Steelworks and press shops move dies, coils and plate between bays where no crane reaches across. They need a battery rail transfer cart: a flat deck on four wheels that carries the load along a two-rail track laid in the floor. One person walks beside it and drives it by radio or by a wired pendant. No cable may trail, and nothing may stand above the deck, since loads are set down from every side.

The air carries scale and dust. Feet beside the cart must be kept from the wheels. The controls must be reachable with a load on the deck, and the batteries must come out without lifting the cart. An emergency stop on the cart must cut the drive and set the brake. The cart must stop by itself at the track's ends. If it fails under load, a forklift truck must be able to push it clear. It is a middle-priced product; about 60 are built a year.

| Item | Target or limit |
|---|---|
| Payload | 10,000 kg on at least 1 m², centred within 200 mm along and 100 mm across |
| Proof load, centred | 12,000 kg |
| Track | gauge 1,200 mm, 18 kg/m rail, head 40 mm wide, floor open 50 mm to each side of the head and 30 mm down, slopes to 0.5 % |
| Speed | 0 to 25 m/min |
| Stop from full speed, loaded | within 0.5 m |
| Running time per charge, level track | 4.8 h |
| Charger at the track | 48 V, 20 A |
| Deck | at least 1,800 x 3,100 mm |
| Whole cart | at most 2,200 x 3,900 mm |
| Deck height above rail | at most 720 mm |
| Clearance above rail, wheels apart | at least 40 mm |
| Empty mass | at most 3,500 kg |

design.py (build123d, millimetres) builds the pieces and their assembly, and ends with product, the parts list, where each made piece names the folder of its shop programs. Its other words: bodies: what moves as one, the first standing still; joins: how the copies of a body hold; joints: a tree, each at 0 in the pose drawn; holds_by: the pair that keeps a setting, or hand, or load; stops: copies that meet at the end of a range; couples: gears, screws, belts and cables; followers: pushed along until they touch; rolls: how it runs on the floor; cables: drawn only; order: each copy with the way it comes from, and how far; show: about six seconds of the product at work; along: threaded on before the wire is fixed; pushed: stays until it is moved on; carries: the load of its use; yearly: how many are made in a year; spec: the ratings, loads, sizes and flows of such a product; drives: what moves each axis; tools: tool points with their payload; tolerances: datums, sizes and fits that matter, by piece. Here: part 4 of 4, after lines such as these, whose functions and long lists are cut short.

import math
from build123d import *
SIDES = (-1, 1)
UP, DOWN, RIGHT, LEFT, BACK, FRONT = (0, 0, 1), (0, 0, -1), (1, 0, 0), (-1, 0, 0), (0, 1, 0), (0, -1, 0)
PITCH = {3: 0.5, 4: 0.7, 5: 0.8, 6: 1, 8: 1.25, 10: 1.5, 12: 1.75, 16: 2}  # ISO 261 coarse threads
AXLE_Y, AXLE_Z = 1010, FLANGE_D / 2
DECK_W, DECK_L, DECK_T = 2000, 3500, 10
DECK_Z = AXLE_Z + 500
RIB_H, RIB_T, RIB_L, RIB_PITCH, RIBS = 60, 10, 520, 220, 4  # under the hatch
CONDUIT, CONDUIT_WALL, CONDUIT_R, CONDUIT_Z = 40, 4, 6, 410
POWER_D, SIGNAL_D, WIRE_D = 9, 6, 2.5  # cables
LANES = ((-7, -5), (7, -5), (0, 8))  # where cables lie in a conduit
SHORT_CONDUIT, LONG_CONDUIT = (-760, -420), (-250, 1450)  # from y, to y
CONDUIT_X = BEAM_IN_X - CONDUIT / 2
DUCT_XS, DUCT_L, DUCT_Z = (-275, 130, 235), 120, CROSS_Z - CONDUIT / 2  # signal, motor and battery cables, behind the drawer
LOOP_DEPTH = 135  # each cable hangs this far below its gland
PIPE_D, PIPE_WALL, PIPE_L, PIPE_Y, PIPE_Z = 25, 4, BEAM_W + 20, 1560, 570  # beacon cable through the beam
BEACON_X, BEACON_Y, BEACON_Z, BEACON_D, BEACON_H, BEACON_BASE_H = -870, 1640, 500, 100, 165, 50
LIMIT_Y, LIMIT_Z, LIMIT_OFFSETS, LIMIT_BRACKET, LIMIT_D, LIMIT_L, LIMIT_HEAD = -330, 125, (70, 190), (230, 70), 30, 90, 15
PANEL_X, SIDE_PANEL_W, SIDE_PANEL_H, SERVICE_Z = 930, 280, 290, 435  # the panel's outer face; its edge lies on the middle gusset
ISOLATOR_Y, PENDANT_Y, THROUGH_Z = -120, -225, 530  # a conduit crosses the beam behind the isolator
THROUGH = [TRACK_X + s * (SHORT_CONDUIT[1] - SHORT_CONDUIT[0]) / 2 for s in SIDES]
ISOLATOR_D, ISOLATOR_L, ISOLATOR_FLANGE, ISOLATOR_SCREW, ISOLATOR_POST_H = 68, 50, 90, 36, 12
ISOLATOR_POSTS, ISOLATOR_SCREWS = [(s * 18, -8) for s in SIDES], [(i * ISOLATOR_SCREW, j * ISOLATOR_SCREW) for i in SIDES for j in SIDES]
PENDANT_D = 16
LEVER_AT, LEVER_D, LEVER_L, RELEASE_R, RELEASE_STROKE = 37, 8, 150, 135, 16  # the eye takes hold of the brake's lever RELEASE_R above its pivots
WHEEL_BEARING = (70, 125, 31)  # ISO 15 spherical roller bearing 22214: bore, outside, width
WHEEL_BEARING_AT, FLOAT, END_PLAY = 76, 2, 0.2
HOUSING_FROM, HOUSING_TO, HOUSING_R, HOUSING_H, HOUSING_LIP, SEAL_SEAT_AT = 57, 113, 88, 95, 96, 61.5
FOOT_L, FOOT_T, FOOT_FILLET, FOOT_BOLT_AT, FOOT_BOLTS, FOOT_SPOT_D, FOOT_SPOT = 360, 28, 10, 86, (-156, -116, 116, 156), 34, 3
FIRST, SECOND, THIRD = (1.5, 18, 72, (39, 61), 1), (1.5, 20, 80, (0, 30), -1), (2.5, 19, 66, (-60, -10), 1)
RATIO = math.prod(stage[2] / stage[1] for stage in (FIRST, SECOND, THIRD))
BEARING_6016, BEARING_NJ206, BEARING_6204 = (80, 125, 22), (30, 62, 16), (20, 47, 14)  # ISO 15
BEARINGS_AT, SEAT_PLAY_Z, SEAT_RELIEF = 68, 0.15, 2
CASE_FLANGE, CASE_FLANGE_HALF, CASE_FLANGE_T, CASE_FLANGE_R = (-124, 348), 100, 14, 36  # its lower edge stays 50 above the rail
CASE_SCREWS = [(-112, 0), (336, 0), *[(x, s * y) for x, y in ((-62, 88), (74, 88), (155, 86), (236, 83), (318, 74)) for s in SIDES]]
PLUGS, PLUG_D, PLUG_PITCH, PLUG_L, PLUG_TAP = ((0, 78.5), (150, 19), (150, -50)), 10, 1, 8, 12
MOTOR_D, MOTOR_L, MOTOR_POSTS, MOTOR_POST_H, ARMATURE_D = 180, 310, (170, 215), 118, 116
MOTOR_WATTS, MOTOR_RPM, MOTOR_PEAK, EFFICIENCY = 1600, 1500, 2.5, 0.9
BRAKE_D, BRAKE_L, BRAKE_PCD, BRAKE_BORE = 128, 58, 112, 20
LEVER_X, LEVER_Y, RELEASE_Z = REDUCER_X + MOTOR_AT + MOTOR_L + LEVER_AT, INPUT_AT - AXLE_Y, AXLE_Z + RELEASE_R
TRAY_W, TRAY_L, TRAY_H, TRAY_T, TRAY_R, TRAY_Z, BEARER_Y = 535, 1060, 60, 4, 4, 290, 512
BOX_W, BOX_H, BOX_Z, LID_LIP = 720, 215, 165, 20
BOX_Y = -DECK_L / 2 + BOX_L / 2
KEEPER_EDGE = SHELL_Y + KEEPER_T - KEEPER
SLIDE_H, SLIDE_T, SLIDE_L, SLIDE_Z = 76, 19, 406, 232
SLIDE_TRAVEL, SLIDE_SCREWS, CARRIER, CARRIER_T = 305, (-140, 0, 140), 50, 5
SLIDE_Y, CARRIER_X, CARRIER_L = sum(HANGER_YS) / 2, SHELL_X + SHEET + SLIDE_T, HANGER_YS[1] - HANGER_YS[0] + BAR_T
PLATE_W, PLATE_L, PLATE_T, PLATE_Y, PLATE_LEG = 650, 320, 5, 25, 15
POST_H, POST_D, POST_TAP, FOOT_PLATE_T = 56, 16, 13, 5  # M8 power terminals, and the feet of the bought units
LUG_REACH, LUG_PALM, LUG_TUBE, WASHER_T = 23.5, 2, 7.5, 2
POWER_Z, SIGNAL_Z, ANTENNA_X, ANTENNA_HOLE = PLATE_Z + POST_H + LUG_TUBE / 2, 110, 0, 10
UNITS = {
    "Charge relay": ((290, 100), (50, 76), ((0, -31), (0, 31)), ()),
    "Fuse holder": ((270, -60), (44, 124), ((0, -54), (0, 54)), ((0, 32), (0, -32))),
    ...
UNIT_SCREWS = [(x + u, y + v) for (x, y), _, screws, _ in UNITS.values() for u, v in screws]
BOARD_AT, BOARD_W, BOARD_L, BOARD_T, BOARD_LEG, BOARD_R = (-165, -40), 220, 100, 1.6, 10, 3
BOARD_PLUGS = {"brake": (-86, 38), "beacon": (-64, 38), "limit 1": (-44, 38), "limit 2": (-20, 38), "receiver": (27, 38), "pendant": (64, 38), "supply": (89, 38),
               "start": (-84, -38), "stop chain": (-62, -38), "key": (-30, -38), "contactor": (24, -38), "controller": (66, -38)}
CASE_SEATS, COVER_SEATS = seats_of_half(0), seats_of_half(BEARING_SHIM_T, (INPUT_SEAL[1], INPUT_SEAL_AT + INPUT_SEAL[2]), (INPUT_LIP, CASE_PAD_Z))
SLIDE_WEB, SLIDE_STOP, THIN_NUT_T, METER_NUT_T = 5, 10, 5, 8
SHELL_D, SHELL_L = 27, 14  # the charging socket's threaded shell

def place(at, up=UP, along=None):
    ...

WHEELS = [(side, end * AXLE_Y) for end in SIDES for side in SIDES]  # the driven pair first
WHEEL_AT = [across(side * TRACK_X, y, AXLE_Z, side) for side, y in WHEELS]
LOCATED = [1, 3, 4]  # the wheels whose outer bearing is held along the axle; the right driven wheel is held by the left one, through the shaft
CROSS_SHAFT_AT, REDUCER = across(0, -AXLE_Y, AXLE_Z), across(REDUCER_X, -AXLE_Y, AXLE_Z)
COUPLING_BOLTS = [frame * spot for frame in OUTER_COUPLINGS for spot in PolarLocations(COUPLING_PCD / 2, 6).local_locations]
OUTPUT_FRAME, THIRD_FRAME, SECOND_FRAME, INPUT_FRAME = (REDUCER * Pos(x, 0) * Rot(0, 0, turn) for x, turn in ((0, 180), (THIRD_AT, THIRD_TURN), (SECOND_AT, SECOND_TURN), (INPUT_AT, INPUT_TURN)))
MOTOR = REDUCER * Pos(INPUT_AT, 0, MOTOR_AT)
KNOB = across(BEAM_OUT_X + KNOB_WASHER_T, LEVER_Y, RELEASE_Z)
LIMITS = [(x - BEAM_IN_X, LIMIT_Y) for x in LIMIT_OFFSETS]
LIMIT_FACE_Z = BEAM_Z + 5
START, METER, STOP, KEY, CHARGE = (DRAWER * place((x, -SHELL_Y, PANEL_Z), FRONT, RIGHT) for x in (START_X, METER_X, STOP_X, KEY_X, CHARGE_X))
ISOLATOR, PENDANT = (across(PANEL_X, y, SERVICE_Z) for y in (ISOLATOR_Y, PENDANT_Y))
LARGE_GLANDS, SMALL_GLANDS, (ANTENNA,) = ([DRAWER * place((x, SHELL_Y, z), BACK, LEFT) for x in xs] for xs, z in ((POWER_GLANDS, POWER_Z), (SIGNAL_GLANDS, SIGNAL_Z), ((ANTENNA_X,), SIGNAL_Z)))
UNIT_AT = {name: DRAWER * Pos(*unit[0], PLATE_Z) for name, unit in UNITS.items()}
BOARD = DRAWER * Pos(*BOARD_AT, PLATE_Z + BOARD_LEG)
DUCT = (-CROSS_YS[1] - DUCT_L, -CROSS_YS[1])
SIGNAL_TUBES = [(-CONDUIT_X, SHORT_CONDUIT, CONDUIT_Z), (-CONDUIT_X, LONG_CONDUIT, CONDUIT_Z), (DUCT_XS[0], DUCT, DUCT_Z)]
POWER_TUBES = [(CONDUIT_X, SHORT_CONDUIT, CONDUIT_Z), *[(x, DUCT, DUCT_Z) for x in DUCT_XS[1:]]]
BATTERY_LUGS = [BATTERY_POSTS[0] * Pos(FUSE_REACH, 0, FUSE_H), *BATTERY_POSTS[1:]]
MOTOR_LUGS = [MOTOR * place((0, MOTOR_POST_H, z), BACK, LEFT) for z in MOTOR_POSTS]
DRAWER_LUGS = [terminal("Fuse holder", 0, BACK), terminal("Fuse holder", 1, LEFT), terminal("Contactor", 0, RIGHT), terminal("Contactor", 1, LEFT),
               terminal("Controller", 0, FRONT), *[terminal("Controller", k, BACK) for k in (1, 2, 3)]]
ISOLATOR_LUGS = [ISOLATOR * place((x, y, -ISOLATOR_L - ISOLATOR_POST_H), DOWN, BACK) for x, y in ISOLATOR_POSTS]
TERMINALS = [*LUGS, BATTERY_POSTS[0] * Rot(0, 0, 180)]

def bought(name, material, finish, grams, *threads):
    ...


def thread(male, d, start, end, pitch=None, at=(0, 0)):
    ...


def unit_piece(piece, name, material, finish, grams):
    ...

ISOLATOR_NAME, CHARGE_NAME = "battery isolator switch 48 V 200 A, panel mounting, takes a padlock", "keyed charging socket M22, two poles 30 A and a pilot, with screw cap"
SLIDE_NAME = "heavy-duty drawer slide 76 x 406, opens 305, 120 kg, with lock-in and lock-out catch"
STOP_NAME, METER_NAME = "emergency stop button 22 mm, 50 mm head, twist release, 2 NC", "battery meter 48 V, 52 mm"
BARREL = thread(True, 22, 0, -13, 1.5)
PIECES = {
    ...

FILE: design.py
    "Switch nut": bought("thin nut M30 x 1.5", "brass", "nickel", 17, thread(False, LIMIT_D, 0, THIN_NUT_T, 1.5)),
    "Slide track": bought(SLIDE_NAME, "zinc steel", "blackened steel", 1500, *[thread(False, 5, 0, SLIDE_WEB, at=(x, 0)) for x in SLIDE_SCREWS]),
    "Slide runner": bought(SLIDE_NAME, "zinc steel", "blackened steel", 1200, *[thread(False, 5, SLIDE_T, 8, at=(x, 0)) for x in SLIDE_SCREWS]),
    "Plate standoff": bought("brass spacer M6 x 15, tapped through", "brass", "brass", 8.2, thread(False, 6, 0, PLATE_LEG / 2), thread(False, 6, PLATE_LEG, PLATE_LEG / 2)),
    "Board standoff": bought("brass board spacer M3 x 10, with a 6 mm stud", "brass", "brass", 2.2, thread(True, 3, 0, -6), thread(False, 3, BOARD_LEG, BOARD_LEG - 6)),
    "Isolator": bought(ISOLATOR_NAME, "PA6-GF30 V0", "black plastic", 420, *[thread(False, 8, -ISOLATOR_L - ISOLATOR_POST_H, POST_TAP - ISOLATOR_L - ISOLATOR_POST_H, at=at) for at in ISOLATOR_POSTS]),
    "Isolator handle": bought(ISOLATOR_NAME, "PA6-GF30 V0", "red plastic", 35),
    **unit_piece("Charge relay", "DC relay 60 V 40 A, coil 24 V 2 W, with auxiliary contact", "PA6-GF30 V0", "black plastic", 140),
    **unit_piece("Fuse holder", "fuse holder with strip fuse 80 V 80 A", "PA6-GF30 V0", "black plastic", 160),
    **unit_piece("Fuse block", "blade fuse block 58 V, with a 25 A and a 5 A fuse", "PA6-GF30 V0", "black plastic", 90),
    **unit_piece("Contactor", "DC main contactor 48 V 150 A, coil 24 V 8 W", "PA6-GF30 V0", "black plastic", 640),
    **unit_piece("Controller", "reversing DC motor controller 48 V 150 A, with key input, precharge, low-side contactor and brake drivers, weld check, two speed inputs and charge inhibit",
                 "aluminium A380", "dark grey paint", 1800),
    **unit_piece("Converter", "DC converter 48 V to 24 V, 120 W, common minus", "aluminium A380", "aluminium", 480),
    **unit_piece("Receiver", "radio remote receiver 2.4 GHz, 24 V 3 W, with stop relay", "ABS", "#e8892a plastic", 450),
    "Start button": bought("lit metal start button M22, momentary, 24 V 5 A", "stainless steel 304", "chrome", 47, BARREL),
    "Battery meter": bought(METER_NAME, "ABS", "black plastic", 70, thread(True, 52, 0, -20, 1.5)), "Meter glass": bought(METER_NAME, "acrylic", "#8b8e94 plastic", 4),
    "Meter nut": bought(METER_NAME, "ABS", "black plastic", 9, thread(False, 52, 0, METER_NUT_T, 1.5)),
    "Emergency stop body": bought(STOP_NAME, "PA6", "black plastic", 14, BARREL), "Emergency stop head": bought(STOP_NAME, "PA6", "#ee3b40 plastic", 18),
    "Emergency stop contacts": bought(STOP_NAME, "PA6", "grey plastic", 28),
    "Key switch": bought("metal key switch M22, three poles, positions radio, off and pendant, 60 V 5 A", "zinc", "chrome", 65, BARREL),
    "Charging socket": bought(CHARGE_NAME, "zinc", "chrome", 55, BARREL, thread(True, SHELL_D, 3, SHELL_L, 1.5)),
    "Socket cap": bought(CHARGE_NAME, "zinc", "chrome", 18, thread(False, SHELL_D, 4, SHELL_L, 1.5)),
    "Pendant socket": bought("keyed signal socket M16, 8 poles, 5 A", "zinc", "chrome", 24, thread(True, PENDANT_D, 0, -18, 1.5)),
    "Pendant socket nut": bought("panel nut M16 x 1.5", "brass", "nickel", 9, thread(False, PENDANT_D, 0, THIN_NUT_T, 1.5)),
    "Panel nut": bought("panel nut M22 x 1.5", "brass", "nickel", 10, thread(False, 22, 0, THIN_NUT_T, 1.5)),
    "Power gland": bought("cable gland M20 x 1.5, IP68", "PA6", "light grey", 12, thread(True, 20, 0, -10, 1.5)),
    "Power gland nut": bought("gland locknut M20 x 1.5", "PA6", "light grey", 2, thread(False, 20, 0, THIN_NUT_T, 1.5)),
    "Signal gland": bought("cable gland M16 x 1.5, IP68", "PA6", "light grey", 8, thread(True, 16, 0, -10, 1.5)),
    "Signal gland nut": bought("gland locknut M16 x 1.5", "PA6", "light grey", 1.5, thread(False, 16, 0, THIN_NUT_T, 1.5)),
    "Antenna": bought("angled whip antenna 2.4 GHz, M10 x 1", "TPE", "black plastic", 30, thread(True, ANTENNA_HOLE, 0, -12, 1)),
    "Antenna nut": bought("thin nut M10 x 1", "brass", "nickel", 6, thread(False, ANTENNA_HOLE, 0, THIN_NUT_T, 1)),
}

# ---------------------------------------------------------------- bodies and joins


def each(name, *numbers):
    return [f"{name}-{n}" for n in numbers or (1,)]


def run(name, first, last):
    return each(name, *range(first, last + 1))


def join(how, these, those):
    return [[a, b, how] for a in these for b in those]


def pairs(how, these, those):
    return [[a, b, how] for a, b in zip(these, those)]


def ones(*names):
    return [f"{name}-1" for name in names]


def turning_with_wheel(k):
    return [f"Wheel-{k}", f"Spacer-{k}", *each("Wheel bearing inner ring", 2 * k - 1, 2 * k), *each("Locknut", 2 * k - 1, 2 * k)]


AXLES = [*each("Driven axle", 1, 2), *each("Idle axle", 1, 2)]
# The rigid couplings make one axle of the two driven axles and the cross shaft, which so runs in the wheels' bearings and carries the drive.
#   Its bending stress is 42 MPa under the drive's weight and peak torque; each mm that the housings stand out of line adds 34 MPa.
COUPLING_HALVES = run("Rigid coupling half", 1, 4)
WEBS = {1: ones("Outer web", "Inner web"), 2: ones("Right outer web", "Right inner web")}
UNIT_COPIES, PANEL_FRONTS = ones(*UNITS), [ones("Start button", "Key switch", "Charging socket"), ones("Battery meter", "Meter glass"), ones("Emergency stop body", "Emergency stop head")]
TERMINAL_PIECES = ("Cable lug", "Terminal washer", "Terminal bolt", "Terminal boot")
BODIES = {
    "frame": ["Deck-1"],
    "driven wheels": [*turning_with_wheel(1), *turning_with_wheel(2), *AXLES[:2], *run("Wheel key", 1, 2), *COUPLING_HALVES, *run("Coupling key", 1, 4), *run("Coupling bolt", 1, 12),
                      *run("Coupling nut", 1, 12), *ones("Cross shaft", "Output key", "Hollow shaft", "Third gear", "Third gear key", "Third gear circlip"), *run("Output bearing inner ring", 1, 2)],
    "left idle wheel": [*turning_with_wheel(3), AXLES[2]],
    "right idle wheel": [*turning_with_wheel(4), AXLES[3]],
    "third shaft": [*ones("Third pinion shaft", "Second gear", "Second gear key", "Second gear circlip", "Middle support washer"), *run("Middle bearing inner ring", 1, 2)],
    "second shaft": [*ones("Second pinion shaft", "First gear", "First gear key", "Small support washer"), *run("Small bearing inner ring", 1, 2)],
    "rotor": [*ones("Input pinion shaft", "Motor key", "Input jaw hub", "Coupling spider", "Motor jaw hub", "Motor rotor", "Brake disc"), *run("Small bearing inner ring", 3, 4), *run("Small support washer", 2, 3),
              *run("Hub set screw", 1, 2)],
    "release knob": ones("Release knob"), "release rod": ones("Release rod", "Release eye", "Eye jam nut", "Knob stop nut"), "brake lever": ones("Brake lever"),
    "isolator handle": ones("Isolator handle"),
    "drawer": [*ones("Drawer shell", "Drawer lid", "Lid gasket", "Lid keeper", "Mounting plate", "Relay board", "Meter nut", "Emergency stop contacts", "Socket cap", "Antenna", "Antenna nut"), *UNIT_COPIES, *sum(PANEL_FRONTS, []),
               *[copy for name, count in {"Drawer side": 2, "Clinch nut": 3, "Lid spacer": 3, "Lid washer": 3, "Lid screw": 3, "Slide runner": 2, "Runner screw": 6, "Plate standoff": 4, "Standoff screw": 4,
                                          "Plate screw": 4, "Unit screw": len(UNIT_SCREWS), "Board standoff": 6, "Board screw": 6, "Panel nut": 4, "Power gland": 4, "Power gland nut": 4, "Signal gland": 5,
                                          "Signal gland nut": 5}.items() for copy in run(name, 1, count)], *[copy for name in TERMINAL_PIECES for copy in run(name, 11, 18)]],
}


def beam_welds(n):
    """MAG fillet welds of beam n: 1 on the left, 2 on the right."""
    outer, inner, diaphragms = WEBS[n][:1], WEBS[n][1:], run("Diaphragm", 6 * n - 5, 6 * n)
    welds = join("weld", [f"Top flange-{n}", f"Bottom flange-{n}", *run("End flange", 2 * n - 1, 2 * n), *diaphragms], outer + inner) + join("weld", diaphragms, each("Top flange", n))
    for k, walls in ((n, diaphragms[1:3]), (n + 2, diaphragms[4:])):
        welds += join("weld", each("Bearing seat", 2 * k - 1), outer + walls) + join("weld", each("Bearing seat", 2 * k), inner + walls)
        welds += join("weld", each("Doubler", k), outer) + join("weld", each("Collar", k), each("Doubler", k))
    welds += join("weld", outer + inner, ["Deck-1", *run("End plate", 1, 2)]) + join("weld", [*run("Cross member", 1, 6), *run("Bearer", 1, 2), f"Short conduit-{n}"], inner)
    welds += join("weld", run("Ledge bracket", 2 * n - 1, 2 * n), [*inner, f"Side ledge-{n}", "Deck-1"])
    welds += join("weld", run("Lifting boss", 2 * n - 1, 2 * n), [f"Top flange-{n}", "Deck-1"])
    return welds + join("weld", run("Gusset", 7 * n - 6, 7 * n), [*outer, "Deck-1", f"Skirt-{n}"]) + join("weld", each("Skirt", n), ["Deck-1", *run("End plate", 1, 2)])


GRIPS = [*run("Signal cable grip", 1, 6), *run("Power cable grip", 1, 6)]
JOINS = [
    *beam_welds(1), *beam_welds(2),
    *join("weld", [*run("End plate", 1, 2), *run("Cross member", 1, 6), *run("Stringer", 1, 12), *run("Side ledge", 1, 2)], ["Deck-1"]),
    *join("weld", run("Side ledge", 1, 2), each("Cross member", 1, 4)), *pairs("weld", run("End ledge", 1, 2), each("Cross member", 1, 4)), *join("weld", run("Hatch rib", 1, RIBS), ["Hatch-1"]),
    *[[f"Stringer-{2 * k + j + 1}", ahead, "weld"] for k, ahead in enumerate(["Cross member-2", "Cross member-3", "End plate-1", "Cross member-5", "Cross member-6", "End plate-2"]) for j in (0, 1)],
    *join("weld", run("Hanger", 1, 2), ["End plate-1"]), *join("weld", run("Hanger", 3, 4), ["Cross member-3"]), *join("weld", run("Cheek", 1, 2), ["Cross member-1"]),
    *join("weld", ones("Long conduit", "Cable pipe", "Switch bracket"), ["Inner web-1"]), *join("weld", ["Beacon bracket-1"], ["Outer web-1", "Skirt-1"]), *join("weld", run("Cable duct", 1, 3), ["Cross member-2"]),
    *join("weld", ["Short conduit-3"], WEBS[2]), *join("weld", ["Side panel-1"], ["Deck-1", "Gusset-11"]), *join("press", run("Power cable grip", 7, 8), ["Short conduit-3"]),
    *join("weld", [*run("Drawer side", 1, 2), "Lid keeper-1"], ["Drawer shell-1"]), *join("press", run("Clinch nut", 1, 3), ["Drawer shell-1"]),
    ["Lid gasket-1", "Drawer lid-1", "glue"], *pairs("glue", run("Battery pad", 1, 2), run("Clamp bar", 1, 2)),  # self-adhesive foam
    *pairs("glue", run("Battery divider", 1, 5), each("Battery", 1, 2, 3, 4, 4)),  # self-adhesive rubber
    ["Beacon lens-1", "Beacon base-1", "glue"],  # a sealed beacon: its lens comes bonded on
    *pairs("press", GRIPS, [tube for tube in (*ones("Short conduit", "Long conduit", "Cable duct"), "Short conduit-2", *run("Cable duct", 2, 3)) for _ in SIDES]), *join("press", run("Pipe grip", 1, 2), ["Cable pipe-1"]),
    *pairs("press", run("Terminal boot", 1, len(TERMINALS)), run("Terminal bolt", 1, len(TERMINALS))), ["Input jaw hub-1", "Input pinion shaft-1", "press"],
    *pairs("press", run("Wheel", 1, 4), AXLES), *pairs("press", run("Wheel bearing inner ring", 1, 8), [axle for axle in AXLES for _ in SIDES]),
    *pairs("press", run("Housing seal", 1, 8), run("Bearing housing", 1, 8)), *pairs("press", run("Axle seal", 1, 2), run("Through cover", 1, 2)),
    *pairs("press", COUPLING_HALVES, [*AXLES[:2], "Cross shaft-1", "Cross shaft-1"]),
    *join("press", ["Third gear-1", *run("Output bearing inner ring", 1, 2)], ["Hollow shaft-1"]), *join("press", ["Second gear-1", *run("Middle bearing inner ring", 1, 2)], ["Third pinion shaft-1"]),
    ["Third gear circlip-1", "Hollow shaft-1", "snap"], ["Second gear circlip-1", "Third pinion shaft-1", "snap"],
    *join("press", ["First gear-1", *run("Small bearing inner ring", 1, 2)], ["Second pinion shaft-1"]), *join("press", run("Small bearing inner ring", 3, 4), ["Input pinion shaft-1"]),
    *join("press", ["Output seal-1", *run("Dowel", 1, 2)], ["Gear case-1"]), *join("press", ["Output seal-2", "Input seal-1"], ["Gear cover-1"]), ["Rubber bush-1", "Torque arm-1", "press"],
]

# ---------------------------------------------------------------- order of assembly


def put(names, way=None, travel=60, **more):
    return {"put": [names] if isinstance(names, str) else names, **({"from": list(way), "travel": travel} if way else {}), **more}


def group(name, steps, way, travel):
    return [{"group": name, "steps": steps}, put("@" + name, way, travel)]


def bearing(name, n):
    return [f"{name} bearing outer ring-{n}", f"{name} bearing inner ring-{n}"]


def key_way(frame):
    return [round(v, 4) for v in Plane(frame).x_dir]


def beam_steps(n):
    out, inward = (SIDES[n - 1], 0, 0), (-SIDES[n - 1], 0, 0)
    return [put(WEBS[n][0]), put(f"Top flange-{n}", inward), put(run("Lifting boss", 2 * n - 1, 2 * n), DOWN), put(run("Diaphragm", 6 * n - 5, 6 * n), inward, 300), put(each("Bearing seat", 2 * n - 1, 2 * n + 3), inward, 300),
            put(each("Bearing seat", 2 * n, 2 * n + 4), inward, 100), put(WEBS[n][1], inward), put([f"Bottom flange-{n}", *run("End flange", 2 * n - 1, 2 * n)], DOWN, 320),
            put(each("Doubler", n, n + 2), out), put(each("Collar", n, n + 2), out)]


def wheel_steps(k):
    side, driven = WHEELS[k - 1][0], k <= 2
    out, inward, key = (side, 0, 0), (-side, 0, 0), key_way(WHEEL_AT[k - 1])
    steps = [put(AXLES[k - 1]), *[put(f"Wheel key-{k}", key, 30)] * driven, put(f"Wheel-{k}", out, 200), put(f"Spacer-{k}", out, 100)]
    for n, way, reach in ((2 * k - 1, out, 100), (2 * k, inward, 260 if driven else 100)):
        rings = [[put(f"Locating ring-{2 * LOCATED.index(k) + j}", way, reach)] if way == out and k in LOCATED else [] for j in (1, 2)]
        # the seal's lip faces the wheel, so that spent grease can leave past it; it goes onto its track over a fitting sleeve
        steps += group(f"housing {n}", [put(f"Bearing housing-{n}"), put(f"Housing seal-{n}", way)], way, reach)
        steps += [*rings[0], put(bearing("Wheel", n), way, reach), put(f"Locknut-{n}", way, reach), *rings[1]]
        if driven and way == inward:
            steps += group(f"cover {k}", [put(f"Through cover-{k}"), put(f"Axle seal-{k}", out, 40)], way, reach)
        else:
            steps.append(put(f"Blind cover-{k if way == out else k + 2}", way))
        steps += [put(run("Cover bolt", 4 * n - 3, 4 * n), way, reach), put(f"Foot shim-{n}", UP)]
    return steps + [put(f"Coupling key-{k}", key, 60), put(f"Rigid coupling half-{k}", inward, 100)] * driven


def shaft_steps(shaft_copy, frame, gear_name, name, first, supports=()):
    gear_steps = [put(f"{gear_name} key-1", key_way(frame), 30), put(f"{gear_name}-1", RIGHT, 190)] if gear_name else []
    if f"{gear_name} circlip" in PIECES:
        gear_steps.append(put(f"{gear_name} circlip-1", RIGHT, 140))
    return [put(shaft_copy), *gear_steps, *[put(f"{name} support washer-{n}", way, 100) for n, way in supports], put(bearing(name, first), LEFT), put(bearing(name, first + 1), RIGHT, 100)]


def coupling_steps(name, outward):
    """The fasteners of both couplings come up from below, beside the shaft."""
    return [{"put": [f"{name}-{n}" for n, at in enumerate(COUPLING_BOLTS, 1) if at.position.X * i > 0 and (at.position.Y + AXLE_Y) * j > 0], "path": [[i * outward, 0, 0], [0, 35 * j, 0], [0, 0, -260]]}
            for i in SIDES for j in SIDES]


def terminal_steps(first, last, travel, way=UP):
    return [put(run(name, first, last), way, travel) for name in TERMINAL_PIECES]


GEAR_TRAIN = [*shaft_steps("Hollow shaft-1", OUTPUT_FRAME, "Third gear", "Output", 1),
              *group("third shaft", shaft_steps("Third pinion shaft-1", THIRD_FRAME, "Second gear", "Middle", 1, [(1, RIGHT)]), BACK, 80),
              *group("second shaft", shaft_steps("Second pinion shaft-1", SECOND_FRAME, "First gear", "Small", 1, [(1, RIGHT)]), BACK, 80),
              *group("input shaft", shaft_steps("Input pinion shaft-1", INPUT_FRAME, None, "Small", 3, [(2, LEFT), (3, RIGHT)]), BACK, 80)]
DRIVE_STEPS = [
    put("Gear case-1"), put(["Output seal-1", *run("Dowel", 1, 2)], RIGHT, 120), *group("gear train", GEAR_TRAIN, RIGHT, 140),
    # the cover is tried on, and its shims are picked for each shaft's end play and stuck in with grease; the joint faces take liquid sealant
    *group("gear cover", [put("Gear cover-1"), put(["Output seal-2", "Input seal-1"], LEFT, 120), put([*ones("Output bearing shim", "Middle bearing shim"), *run("Small bearing shim", 1, 2)], LEFT, 120)], RIGHT, 170),
    put(run("Case screw", 1, len(CASE_SCREWS)), RIGHT, 130), put(run("Sealing ring", 1, len(PLUGS)), LEFT), put([*run("Oil plug", 1, 2), "Breather-1"], LEFT),
    *group("torque arm", [put("Torque arm-1"), put("Rubber bush-1", LEFT)], LEFT, 60), put(run("Arm screw", 1, 4), LEFT),
    put("Motor key-1", key_way(INPUT_FRAME), 30), put("Input jaw hub-1", RIGHT), put("Hub set screw-1", key_way(INPUT_FRAME), 30), put("Coupling spider-1", RIGHT),
    put("Motor lantern-1", RIGHT, 100), put("Motor plate-1", RIGHT), put(run("Motor plate screw with thread lock", 1, 4), RIGHT, 130),
    *group("motor", [put(ones("Motor stator", "Motor rotor")), put("Motor jaw hub-1", LEFT), put("Hub set screw-2", key_way(INPUT_FRAME), 30)], RIGHT, 100), put(run("Motor screw", 1, 4), RIGHT, 340),
    put(ones("Brake body", "Brake disc", "Brake lever"), RIGHT), put(run("Brake screw", 1, 3), RIGHT, 90),
    *group("cross shaft", [put("Cross shaft-1"), put("Output key-1", BACK, 30)], RIGHT, 700),
    put(run("Coupling key", 3, 4), BACK, 30), put("Rigid coupling half-3", LEFT, 100), put("Rigid coupling half-4", RIGHT, 100),
    *terminal_steps(9, 10, 60)]
DRAWER_STEPS = [
    put("Drawer shell-1"), put("Drawer side-1", LEFT), put("Drawer side-2", RIGHT), put("Lid keeper-1", BACK), {"put": run("Clinch nut", 1, 3), "path": [[0, 0, -20], [0, 40, 0], [0, 0, 40]]},
    *[step for n, (out, inward) in enumerate(((LEFT, RIGHT), (RIGHT, LEFT)), 1) for step in (
        put([f"Slide track-{n}", f"Slide runner-{n}"], out), {"put": run("Runner screw", 3 * n - 2, 3 * n), "path": [[30 * inward[0], 0, 0], [0, 0, 180]]},
        put(f"Slide carrier-{n}", out), put(run("Track screw", 3 * n - 2, 3 * n), out))],
    *[put(front, FRONT) for front in PANEL_FRONTS], put("Socket cap-1", FRONT),
    {"put": [*run("Panel nut", 1, 4), "Meter nut-1"], "path": [[0, 60, 0], [0, 0, 160]]}, {"put": ones("Emergency stop contacts"), "path": [[0, 30, 0], [0, 0, 160]]},
    put([*run("Power gland", 1, 4), *run("Signal gland", 1, 5), "Antenna-1"], BACK), {"put": [*run("Power gland nut", 1, 4), *run("Signal gland nut", 1, 5), "Antenna nut-1"], "path": [[0, -40, 0], [0, 0, 180]]},
    put(run("Plate standoff", 1, 4), UP, 240), put(run("Standoff screw", 1, 4), DOWN),
    *group("switchgear", [put("Mounting plate-1"), put([*UNIT_COPIES, *run("Board standoff", 1, 6)], UP, 100), put(run("Unit screw", 1, len(UNIT_SCREWS)), UP, 100), put("Relay board-1", UP, 100),
                          put(run("Board screw", 1, 6), UP, 100), *terminal_steps(11, 18, 60)], UP, 240),
    put(run("Plate screw", 1, 4), UP, 240), {"group": "lid", "steps": [put("Drawer lid-1"), put("Lid gasket-1", DOWN), put(run("Lid spacer", 1, 3), DOWN)]},
    {"put": ["@lid"], "turn": {"at": [0, BOX_Y + KEEPER_EDGE, BOX_Z + BOX_H], "axis": list(RIGHT), "angle": -5}, "path": [[0, -14, 1], [0, 0, 40]]},  # hooked in, then swung down
    put(run("Lid washer", 1, 3), UP), put(run("Lid screw", 1, 3), UP)]
FRAME_STEPS = [
    put("Deck-1"), *group("left beam", [*beam_steps(1), put("Cable pipe-1", RIGHT, 330)], DOWN, 100), *group("right beam", [*beam_steps(2), put("Short conduit-3", RIGHT, 350)], DOWN, 100),  # the frame is welded upside down
    put(run("Cross member", 1, 6), DOWN, 620), put("End plate-1", FRONT), put("End plate-2", BACK), put([*run("Stringer", 1, 12), *run("Side ledge", 1, 2)], DOWN, 620), put([*run("End ledge", 1, 2), *run("Ledge bracket", 1, 4)], DOWN, 620),
    put(run("Gusset", 1, 7), LEFT, 260), put(run("Gusset", 8, 14), RIGHT, 260), put("Beacon bracket-1", LEFT, 260), put("Side panel-1", RIGHT, 100), put("Skirt-1", LEFT), put("Skirt-2", RIGHT),
    put([*run("Hanger", 1, 4), *run("Cheek", 1, 2), *run("Short conduit", 1, 2), "Long conduit-1", *run("Cable duct", 1, 3)], DOWN, 620), put([*run("Bearer", 1, 2), "Switch bracket-1"], DOWN, 260)]
# The bearing seats are milled loose and welded in a jig; their holes are drilled and tapped afterwards, with a magnetic drill and a template.
#   The frame is then painted, but for the seats. Each wheel is shimmed level and squared to a stretched wire, the driven pair in line within
#   0.3, before its foot bolts are tightened to 200 N m: each foot then grips with 36 kN, and is pushed with 10 kN at most.
# Screws, rods and shaft nuts that have no lock nut or spring washer are set with thread lock. The reducer takes 2 l of VG 220 oil, to its level plug.
# Cables are laid once their units are in, and the battery is connected last; for that the drawer is drawn out and its lid
#   comes off again, which the steps leave out
ORDER = [
    *FRAME_STEPS,
    *[{"put": GRIPS[first::2], "path": [[0, out, 0], [0, 0, -500]]} for first, out in ((0, -30), (1, 150))],
    {"put": ["Pipe grip-1"], "path": [[-30, 0, 0], [0, 0, -20], [0, -60, 0], [0, 0, -550]]}, {"put": ["Pipe grip-2"], "path": [[30, 0, 0], [0, 0, -550]]},
    *[{"put": [f"Power cable grip-{n}"], "path": [[30 * s, 0, 0], [0, 0, -550]]} for n, s in zip((7, 8), SIDES)],
    *[step for k in range(1, 5) for step in (*group(f"wheel unit {k}", wheel_steps(k), DOWN, 300), *[put(run(name, 8 * k - 7, 8 * k), DOWN, 240) for name in ("Foot washer", "Foot bolt")])],
    put(each("Grease nipple", 1, 3), LEFT, 260), put(each("Grease nipple", 2, 4), RIGHT, 260),
    {"put": each("Grease nipple", 5, 7), "path": [[40, 0, 0], [0, 0, -200]]}, {"put": each("Grease nipple", 6, 8), "path": [[-40, 0, 0], [0, 0, -200]]},
    *group("brake release", [put("Release rod-1"), put("Release knob-1", RIGHT), put("Knob stop nut-1", RIGHT), put("Knob washer-1", LEFT, 340)], RIGHT, 400),
    *[{"put": [copy], "path": [[-50, 0, 0], [0, 0, -300]]} for copy in ones("Eye jam nut", "Release eye")],
    *group("drive", DRIVE_STEPS, DOWN, 360),  # the brake's lever rises through the release eye
    *coupling_steps("Coupling bolt", 45), *coupling_steps("Coupling nut", -20),
    put("Clevis pin-1", LEFT, 100), put("Split pin-1", UP, 50),
    *group("drawer", DRAWER_STEPS, FRONT, 520), put(run("Carrier bolt", 1, 4), DOWN, 200),
    put(ones("Beacon base", "Beacon lens"), DOWN, 200), put(run("Beacon screw", 1, 3), DOWN, 200),
    *group("isolator", [put(ones("Isolator", "Isolator handle")), *terminal_steps(19, 20, 60, LEFT)], RIGHT, 150), put(run("Isolator screw", 1, 4), RIGHT, 100),
    put("Pendant socket-1", RIGHT, 100), {"put": ["Pendant socket nut-1"], "path": [[-30, 0, 0], [0, 0, -400]]},
    *group("limit switch 1", [put("Limit switch-1"), put("Switch nut-1", UP)], UP, 80), *group("limit switch 2", [put("Limit switch-2"), put("Switch nut-2", UP)], UP, 80), put(run("Switch nut", 3, 4), DOWN, 100),
    put("Battery tray-1", UP, 420), *[step for n in range(1, 5) for step in group(f"battery {n}", [put(f"Battery-{n}"), put(f"Battery divider-{n}", FRONT), *[put("Battery divider-5", BACK)] * (n == 4)], UP, 420)],
    *[{"put": [f"Battery stop-{n}"], "path": [[0, 5 * s, 0], [0, 0, 420]]} for n, s in enumerate(SIDES, 1)],
    put([*run("Tray bolt", 1, 4), *run("Tie rod", 1, 4)], UP, 440), put(run("Clamp nut", 1, 4), UP, 200),  # these set the pads' squeeze
    *[step for n in (1, 2) for step in group(f"clamp {n}", [put(f"Clamp bar-{n}"), put(f"Battery pad-{n}", DOWN)], UP, 200)], put(run("Clamp nut", 5, 8), UP, 200),
    put("Terminal fuse-1", UP, 200), put("Terminal washer-21", UP, 200), put("Terminal bolt-21", UP, 200), put("Terminal boot-21", UP, 200), *terminal_steps(1, 8, 200),
    *group("hatch", [put("Hatch-1"), put(run("Hatch rib", 1, RIBS), DOWN)], UP, 100), put(run("Hatch screw", 1, 4), UP), put(run("Lifting plug", 1, 4), UP)]

# ---------------------------------------------------------------- cables
# 48 V rail: four batteries in series, 180 Ah at the five-hour rate; 40 A rated, 100 A peak, in 16 mm2. Plus runs from a 125 A fuse on the battery's post to the isolator
#   on the right side, then by the right conduit to the 80 A fuse, main contactor and controller (150 A); minus runs beside it to the controller.
#   Neither pole is tied to the frame, and no mains comes on board: the charger stands by the track.
# Key: its first pole takes the fuse block's 5 A fuse to the converter, the battery meter and the controller's key input; turned off, nothing draws current.
#   From that input the controller precharges its capacitors. It sinks the contactor's coil (24 V from K1, 0.35 A) only once they are charged,
#   and not if it finds the contacts welded.
# Motor: controller terminals M1 and M2, 16 mm2, through the middle duct.
# Charging: 20 A from the panel socket, 4 mm2, through the charge relay and the fuse block's 25 A fuse to the fused plus, and to minus. The socket is
#   dead until the charger puts 24 V on its pilot pole and pulls the relay in, whose auxiliary contact inhibits the controller.
# 24 V rail: from the converter, 5 A, to the relay board and its 3 A fuse; about 2.1 A with everything on.
# Stop chain: relay board, emergency stop, the switch on the brake's hand release, then the receiver's stop relay or the pendant's stop button,
#   as the key's second pole picks. The start button latches relay K1 from the chain, and K1 feeds the contactor coil, the controller's
#   enable, the brake and every travel command: an open chain cuts the motor and drops the brake.
# Travel: the key's third pole feeds the buttons of one station only. A command passes the limit switch of its direction (left conduit) to relay K2 or K3
#   and on to the controller. The receiver also gives the speed, 0 to 25 m/min; the pendant's feed switches the controller to the pendant's speed dial.
# Pendant: eight cores of 0.14 mm2 from its socket beside the isolator, by the right conduit: two for its stop button, a feed, forward and reverse,
#   and three for its speed dial, which go on from the relay board to the controller's second speed input.
# Brake: 24 V, 1.25 A, from relay K4, whose coil lies between K1 and the controller's low-side brake driver; four cores through the middle duct,
#   two of them for the release switch. Beacon: 24 V, 0.2 A, from K2 and K3, by the left conduits.
# Thin wires end in ring lugs under the terminal boots, and in coded plugs on the relay board; they are drawn to the main lug and the header

RED, BLACK, BLUE, SHEATH = "red plastic", "black rubber", "blue plastic", "grey plastic"


def cable(d, finish, *legs):
    """legs: (body, its corners), in turn; every corner is rounded."""
    corners = [(body, Vector(point)) for body, points in legs for point in points]
    ways = [(b - a).normalized() for (_, a), (_, b) in zip(corners, corners[1:])]
    through = [(*corners[0], ways[0])]
    for (body, point), before, after in zip(corners[1:], ways, ways[1:]):
        back = 4 * d * math.tan(math.radians(before.get_angle(after)) / 2)
        through += [(body, point - before * back, before), (body, point + after * back, after)] if back > 0.1 else [(body, point, after)]
    through.append((*corners[-1], ways[-1]))
    return {"d": d, "finish": finish, "through": [[body, [round(v, 2) for v in point], [round(v, 3) for v in way]] for body, point, way in through]}


def spot(frame, x=0, y=0, z=0):
    return (frame * Pos(x, y, z)).position


def barrel(lug, beyond=0):
    return spot(lug, LUG_REACH + beyond, 0, LUG_TUBE / 2)


def under_boot(lug):
    return lug * place((LUG_REACH, 0, LUG_TUBE / 2), LEFT), 0, 0, 0


def pad(name, dx=0):
    return spot(BOARD, BOARD_PLUGS[name][0] + dx, BOARD_PLUGS[name][1], BOARD_T)


def at_height(point, z):
    return Vector(point.X, point.Y, z)


def wire(d, finish, start, end, height):
    """In the drawer: up from one terminal, over, and down to the other. A terminal behind the panel is given as (frame, x, y, depth)."""
    ends = [[spot(e[0], e[1], e[2], -e[3]), spot(e[0], e[1], e[2], -e[3] - 5 * d)] if isinstance(e, tuple) else [e] for e in (start, end)]
    return cable(d, finish, ("drawer", [*ends[0], at_height(ends[0][-1], BOX_Z + height), at_height(ends[1][-1], BOX_Z + height), *ends[1][::-1]]))


def in_lane(tube, lane, y):
    return Vector(tube[0] + LANES[lane][0], y, tube[2] + LANES[lane][1])


def conduit_to_duct(conduit, duct, lane):
    """Out of a side conduit, and inward to its duct; the lanes keep apart round both corners."""
    shift = math.copysign(0.6, -conduit[0]) * LANES[lane][0]
    return [in_lane(conduit, lane, conduit[1][0] - 45 + shift), in_lane(duct, lane, DUCT[1] + 45 + shift)]


def drawer_loop(duct, lane, gland):
    """From the grip in the duct's mouth the cable hangs in a loop, which the drawer draws out."""
    outside = 2 * SIGNAL_D if lane == 2 else 0  # the top lane passes over the others, and hangs inside their loops
    near, far = spot(gland, z=75), in_lane(duct, lane, DUCT[0] - 45 - outside)
    low = near.Z - LOOP_DEPTH + outside
    return ("frame", [in_lane(duct, lane, DUCT[0]), far, at_height(far, low)]), ("drawer", [at_height(near, low), near, spot(gland, z=26)])


def to_board(gland, name, height):
    inside = spot(gland, z=-45)
    return "drawer", [inside, at_height(pad(name), BOX_Z + height), pad(name)]


def battery_cable(finish, start, lane, gland, end):
    """On through the right conduit and duct, to its terminal in the drawer."""
    conduit, _, duct = POWER_TUBES
    return cable(POWER_D, finish, ("frame", [*start, *conduit_to_duct(conduit, duct, lane)]), *drawer_loop(duct, lane, gland), ("drawer", [barrel(end)]))


def in_cross_lane(lane, x):
    return Vector(x, ISOLATOR_Y + LANES[lane][0], THROUGH_Z + LANES[lane][1])


def from_isolator(lane, inboard):
    """Up from a terminal, and through the beam to so far inboard of the conduit's mouth."""
    return [barrel(ISOLATOR_LUGS[lane]), in_cross_lane(lane, barrel(ISOLATOR_LUGS[lane]).X), in_cross_lane(lane, THROUGH[0] - inboard)]


def plus_feed():
    run_in, end = from_isolator(0, 105), barrel(BATTERY_LUGS[0])
    return cable(POWER_D, RED, ("frame", [*run_in, Vector(run_in[-1].X, end.Y, end.Z), end]))


def plus_return():
    run_in, conduit = from_isolator(1, 60), POWER_TUBES[0]
    low = CONDUIT_Z + CONDUIT
    return [*run_in, at_height(run_in[-1], low), at_height(in_lane(conduit, 1, SHORT_CONDUIT[1] + 160), low), in_lane(conduit, 1, SHORT_CONDUIT[1] + 80)]


def minus_run():
    start = barrel(BATTERY_LUGS[7])
    below = in_lane(POWER_TUBES[0], 0, start.Y)
    return [start, at_height(below, start.Z), below]

def pendant_cable():
    conduit, _, duct = POWER_TUBES
    outer, inner = in_cross_lane(2, THROUGH[1] + 40), in_cross_lane(2, THROUGH[0] - 40)
    start = [spot(PENDANT, z=-18), Vector(outer.X, PENDANT_Y, SERVICE_Z), Vector(outer.X, PENDANT_Y, outer.Z), outer, inner, Vector(inner.X, PENDANT_Y, inner.Z), in_lane(conduit, 2, SHORT_CONDUIT[1] + 45)]
    return cable(SIGNAL_D, SHEATH, ("frame", [*start, *conduit_to_duct(conduit, duct, 2)]), *drawer_loop(duct, 2, SMALL_GLANDS[4]), to_board(SMALL_GLANDS[4], "pendant", SIGNAL_Z))


def motor_cable(finish, lug, lane, gland, end):
    duct = POWER_TUBES[1]
    return cable(POWER_D, finish, ("frame", [barrel(lug), barrel(lug, 60), in_lane(duct, lane, DUCT[1] + 70)]), *drawer_loop(duct, lane, gland), ("drawer", [barrel(end)]))


def signal_cable(start, lane, name):
    """On through the left conduit and duct, to its plug on the relay board."""
    conduit, _, duct = SIGNAL_TUBES
    gland = SMALL_GLANDS[lane + 1]
    return cable(SIGNAL_D, SHEATH, ("frame", [*start, *conduit_to_duct(conduit, duct, lane)]), *drawer_loop(duct, lane, gland), to_board(gland, name, SIGNAL_Z))


def limit_cable(k):
    top = Vector(*LIMITS[k], LIMIT_FACE_Z + LIMIT_L)
    return signal_cable([top, at_height(top, TRAY_Z - 60), in_lane(SIGNAL_TUBES[0], k, LIMIT_Y)], k, f"limit {k + 1}")


BRAKE_LEAD = spot(MOTOR, -BRAKE_D / 2, 0, MOTOR_L + 50)
BRAKE_RISE = BRAKE_LEAD + Vector(0, -60, 0)
BEACON_TOP, PIPE_IN = Vector(BEACON_X, BEACON_Y, BEACON_Z), Vector(-CONDUIT_X + 30, PIPE_Y, PIPE_Z)
FUSE_POLES = [spot(UNIT_AT["Fuse block"], x, -14, 24) for x in (20, 0, -20)]  # feed, 25 A, 5 A
RELAY_POLES = [spot(UNIT_AT["Charge relay"], x, y, 44) for x, y in ((14, -16), (14, 16), (-4, -16), (-4, 0), (-4, 16))]  # contact twice, coil twice, auxiliary contact
CONVERTER_POLES = [spot(UNIT_AT["Converter"], x, -44, 22) for x in (24, 18, 12, 6, -12, -17)]  # 48 V twice over, then 24 V
RECEIVER_POLES = [spot(UNIT_AT["Receiver"], x, -36, 22) for x in (45, 20)]  # speed; supply, stop relay and commands
CONTROLLER_PLUG = [spot(UNIT_AT["Controller"], x, -48, 52) for x in (-3, 14, 28, 42)]  # commands and drivers, speed, key input, charge inhibit
FUSED_PLUS, MINUS = under_boot(DRAWER_LUGS[1]), under_boot(DRAWER_LUGS[5])
CABLES = [
    *[cable(POWER_D, BLACK, ("frame", [barrel(a), barrel(b)])) for a, b in zip(BATTERY_LUGS[1:7:2], BATTERY_LUGS[2:7:2])],
    plus_feed(), battery_cable(RED, plus_return(), 1, LARGE_GLANDS[0], DRAWER_LUGS[0]), battery_cable(BLACK, minus_run(), 0, LARGE_GLANDS[1], DRAWER_LUGS[5]),
    cable(POWER_D, RED, ("drawer", [barrel(DRAWER_LUGS[1]), barrel(DRAWER_LUGS[2])])),
    cable(POWER_D, RED, ("drawer", [barrel(DRAWER_LUGS[3]), Vector(barrel(DRAWER_LUGS[4]).X, *tuple(barrel(DRAWER_LUGS[3]))[1:]), barrel(DRAWER_LUGS[4])])),
    motor_cable(RED, MOTOR_LUGS[1], 1, LARGE_GLANDS[2], DRAWER_LUGS[6]), motor_cable(BLACK, MOTOR_LUGS[0], 0, LARGE_GLANDS[3], DRAWER_LUGS[7]),
    cable(SIGNAL_D, SHEATH, ("frame", [BRAKE_LEAD, BRAKE_RISE, at_height(BRAKE_RISE, DUCT_Z - 100), in_lane(POWER_TUBES[1], 2, BRAKE_RISE.Y)]), *drawer_loop(POWER_TUBES[1], 2, SMALL_GLANDS[0]),
          to_board(SMALL_GLANDS[0], "brake", SIGNAL_Z + 30)),
    limit_cable(0), limit_cable(1), pendant_cable(),
    signal_cable([BEACON_TOP, at_height(BEACON_TOP, PIPE_Z), Vector(BEACON_X + 40, PIPE_Y, PIPE_Z), PIPE_IN, in_lane(SIGNAL_TUBES[1], 2, PIPE_Y)], 2, "beacon"),
    wire(4.5, RED, FUSED_PLUS, FUSE_POLES[0], 130), wire(WIRE_D, RED, FUSE_POLES[2], (KEY, 6, 5, 40), 140), wire(WIRE_D, BLACK, MINUS, CONVERTER_POLES[2], 130),
    wire(WIRE_D, RED, (KEY, 0, 7, 40), CONVERTER_POLES[0], 145), wire(WIRE_D, RED, (KEY, -6, 5, 40), CONTROLLER_PLUG[2], 176),
    wire(WIRE_D, RED, (METER, 8, 0, 42), CONVERTER_POLES[1], 150), wire(WIRE_D, BLACK, (METER, -8, 0, 42), CONVERTER_POLES[3], 154),
    wire(WIRE_D, RED, CONVERTER_POLES[5], pad("supply", -2.5), 80), wire(WIRE_D, BLACK, CONVERTER_POLES[4], pad("supply", 2.5), 85),
    wire(4.5, RED, (CHARGE, 6, 0, 24), RELAY_POLES[0], 150), wire(4.5, RED, RELAY_POLES[1], FUSE_POLES[1], 184), wire(4.5, BLACK, (CHARGE, -6, 0, 24), MINUS, 160),
    wire(WIRE_D, BLUE, (CHARGE, 0, 6, 24), RELAY_POLES[2], 172), wire(WIRE_D, BLACK, RELAY_POLES[3], MINUS, 140), wire(4.5, SHEATH, RELAY_POLES[4], CONTROLLER_PLUG[3], 120),
    wire(SIGNAL_D, SHEATH, pad("key"), (KEY, 0, -4, 40), 165), *[wire(WIRE_D, BLUE, pad("stop chain", 2.5 * s), (STOP, 8 * s, 12, 46), 150 + 5 * s) for s in SIDES],
    *[wire(WIRE_D, finish, (START, dx, 0, 40), pad("start", dx), 135 + dx) for finish, dx in ((BLUE, -5), (RED, 0), (BLACK, 5))],
    *[wire(WIRE_D, finish, pad("contactor", 2.5 * s), spot(UNIT_AT["Contactor"], 10 * s, 18, 66), 108 + 3 * s) for finish, s in ((RED, -1), (BLACK, 1))],
    wire(SIGNAL_D, SHEATH, pad("controller"), CONTROLLER_PLUG[0], 135), wire(SIGNAL_D, SHEATH, pad("receiver"), RECEIVER_POLES[1], 92),
    wire(4.5, SHEATH, RECEIVER_POLES[0], CONTROLLER_PLUG[1], 170),
    wire(3, BLACK, spot(UNIT_AT["Receiver"], 55, 25, 46), (ANTENNA, 0, 0, 12), 155),
]

MOTOR_TORQUE = MOTOR_WATTS / (MOTOR_RPM * math.pi / 30)
PAYLOAD = 10000
KNOB_TURN = 360 * RELEASE_STROKE / PITCH[10]


def seat_band(x, d, z):
    return {"at": [x, 0, z], "d": d, "size": "H7", "position": 0.05, "ra": 1.6}


TOLERANCES = {
    **{name: {"general": "ISO 2768-mK", "datums": [[CASE_FLANGE[0] + 20, 15, 0], [BEARING_6016[1] / 2, 0, BEARINGS_AT + 10]],
              "features": [seat_band(x, steps[0][0], BEARINGS_AT + 7) for x, steps in CASE_SEATS.items()]} for name in ("Gear case", "Gear cover")},
    "Bearing housing": {"general": "ISO 2768-mK", "datums": [[0, HOUSING_H, FOOT_BOLT_AT], [0, HOUSING_R - 10, HOUSING_FROM]], "features": [seat_band(0, WHEEL_BEARING[1], WHEEL_BEARING_AT + 15)]},
    "together": [["Gear case", "Gear cover"]],
}


def hinge(name, body, at):
    return {"name": name, "type": "hinge", "on": "frame", "moves": body, "at": list(at), "axis": list(RIGHT)}


product = {
    "name": "10 t battery rail transfer cart",
    "yearly": 60,
    "pieces": PIECES,
    "bodies": BODIES,
    "joins": JOINS,
    "joints": [hinge("travel", "driven wheels", CROSS_SHAFT_AT.position), hinge("left idler", "left idle wheel", WHEEL_AT[2].position), hinge("right idler", "right idle wheel", WHEEL_AT[3].position),
               hinge("third shaft", "third shaft", THIRD_FRAME.position), hinge("second shaft", "second shaft", SECOND_FRAME.position), hinge("motor", "rotor", INPUT_FRAME.position),
               # to push a dead cart, the knob on its right side is screwed in: it draws the rod out, and the eye lifts the brake by its lever
               {"name": "release knob", "type": "hinge", "on": "frame", "moves": "release knob", "at": list(KNOB.position), "axis": list(LEFT), "range": [0, KNOB_TURN]},
               {"name": "release rod", "type": "slide", "on": "frame", "moves": "release rod", "at": list(KNOB.position), "axis": list(RIGHT), "range": [0, RELEASE_STROKE]},
               {"name": "brake lever", "type": "hinge", "on": "frame", "moves": "brake lever", "at": [LEVER_X, LEVER_Y, AXLE_Z], "axis": list(BACK), "range": [0, 6]},
               {"name": "isolator", "type": "hinge", "on": "frame", "moves": "isolator handle", "at": list(ISOLATOR.position), "axis": list(LEFT), "range": [0, 90], "holds_by": ones("Isolator handle", "Isolator")},
               {"name": "drawer", "type": "slide", "on": "frame", "moves": "drawer", "at": [0, SLIDE_Y, SLIDE_Z], "axis": list(FRONT), "range": [0, SLIDE_TRAVEL], "holds_by": ["Slide runner-1", "Slide track-1"]}],
    "stops": [{"joint": "drawer", "at": at, "between": ["Slide runner-1", "Slide track-1"]} for at in (0, SLIDE_TRAVEL)]
    + [{"joint": "release knob", "at": 0, "between": ones("Release knob", "Knob stop nut")}, {"joint": "release knob", "at": KNOB_TURN, "between": ones("Eye jam nut", "Right inner web")}],
    "followers": [{"joint": "brake lever", "between": ones("Brake lever", "Release eye"), "pushed": True}],  # the brake's springs take it back
    "couples": [{"follows": follows, "drive": drive, "ratio": -stage[2] / stage[1], "between": between} for follows, drive, stage, between in (
        ("third shaft", "travel", THIRD, ones("Third pinion shaft", "Third gear")), ("second shaft", "third shaft", SECOND, ones("Second pinion shaft", "Second gear")),
        ("motor", "second shaft", FIRST, ones("Input pinion shaft", "First gear")))]
    + [{"follows": "release rod", "drive": "release knob", "ratio": PITCH[10] / 360, "between": ones("Release rod", "Release knob")}],
    "rolls": {"along": list(FRONT), "wheels": [["travel", "Wheel-1"], ["travel", "Wheel-2"], ["left idler", "Wheel-3"], ["right idler", "Wheel-4"]], "driven_by": "travel"},
    "drives": [{"joint": "travel", "by": ones("Motor stator", "Motor rotor"), "rated": round(MOTOR_TORQUE * RATIO * EFFICIENCY), "peak": round(MOTOR_PEAK * MOTOR_TORQUE * RATIO * EFFICIENCY),
                "speed": round(6 * MOTOR_RPM / RATIO), "brake": True}],
    "tools": [{"on": "Deck-1", "at": [0, 0, DECK_Z], "payload_kg": PAYLOAD}],
    "carries": [{"on": ["Deck-1"], "newtons": round(PAYLOAD * 9.81)}],
    "tolerances": TOLERANCES,
    "cables": CABLES,
    "order": ORDER,
    "show": [{"move": {"travel": 400}, "seconds": 2.5}, {"move": {"travel": 0}, "seconds": 2.5}, {"move": {"drawer": SLIDE_TRAVEL}, "seconds": 1}, {"move": {"drawer": 0}, "seconds": 1}],
    "spec": {"size": [DECK_W, DECK_L, DECK_Z], "grams": 3170000, "volts": 48, "watts": MOTOR_WATTS, "run_hours": 4.8},
}
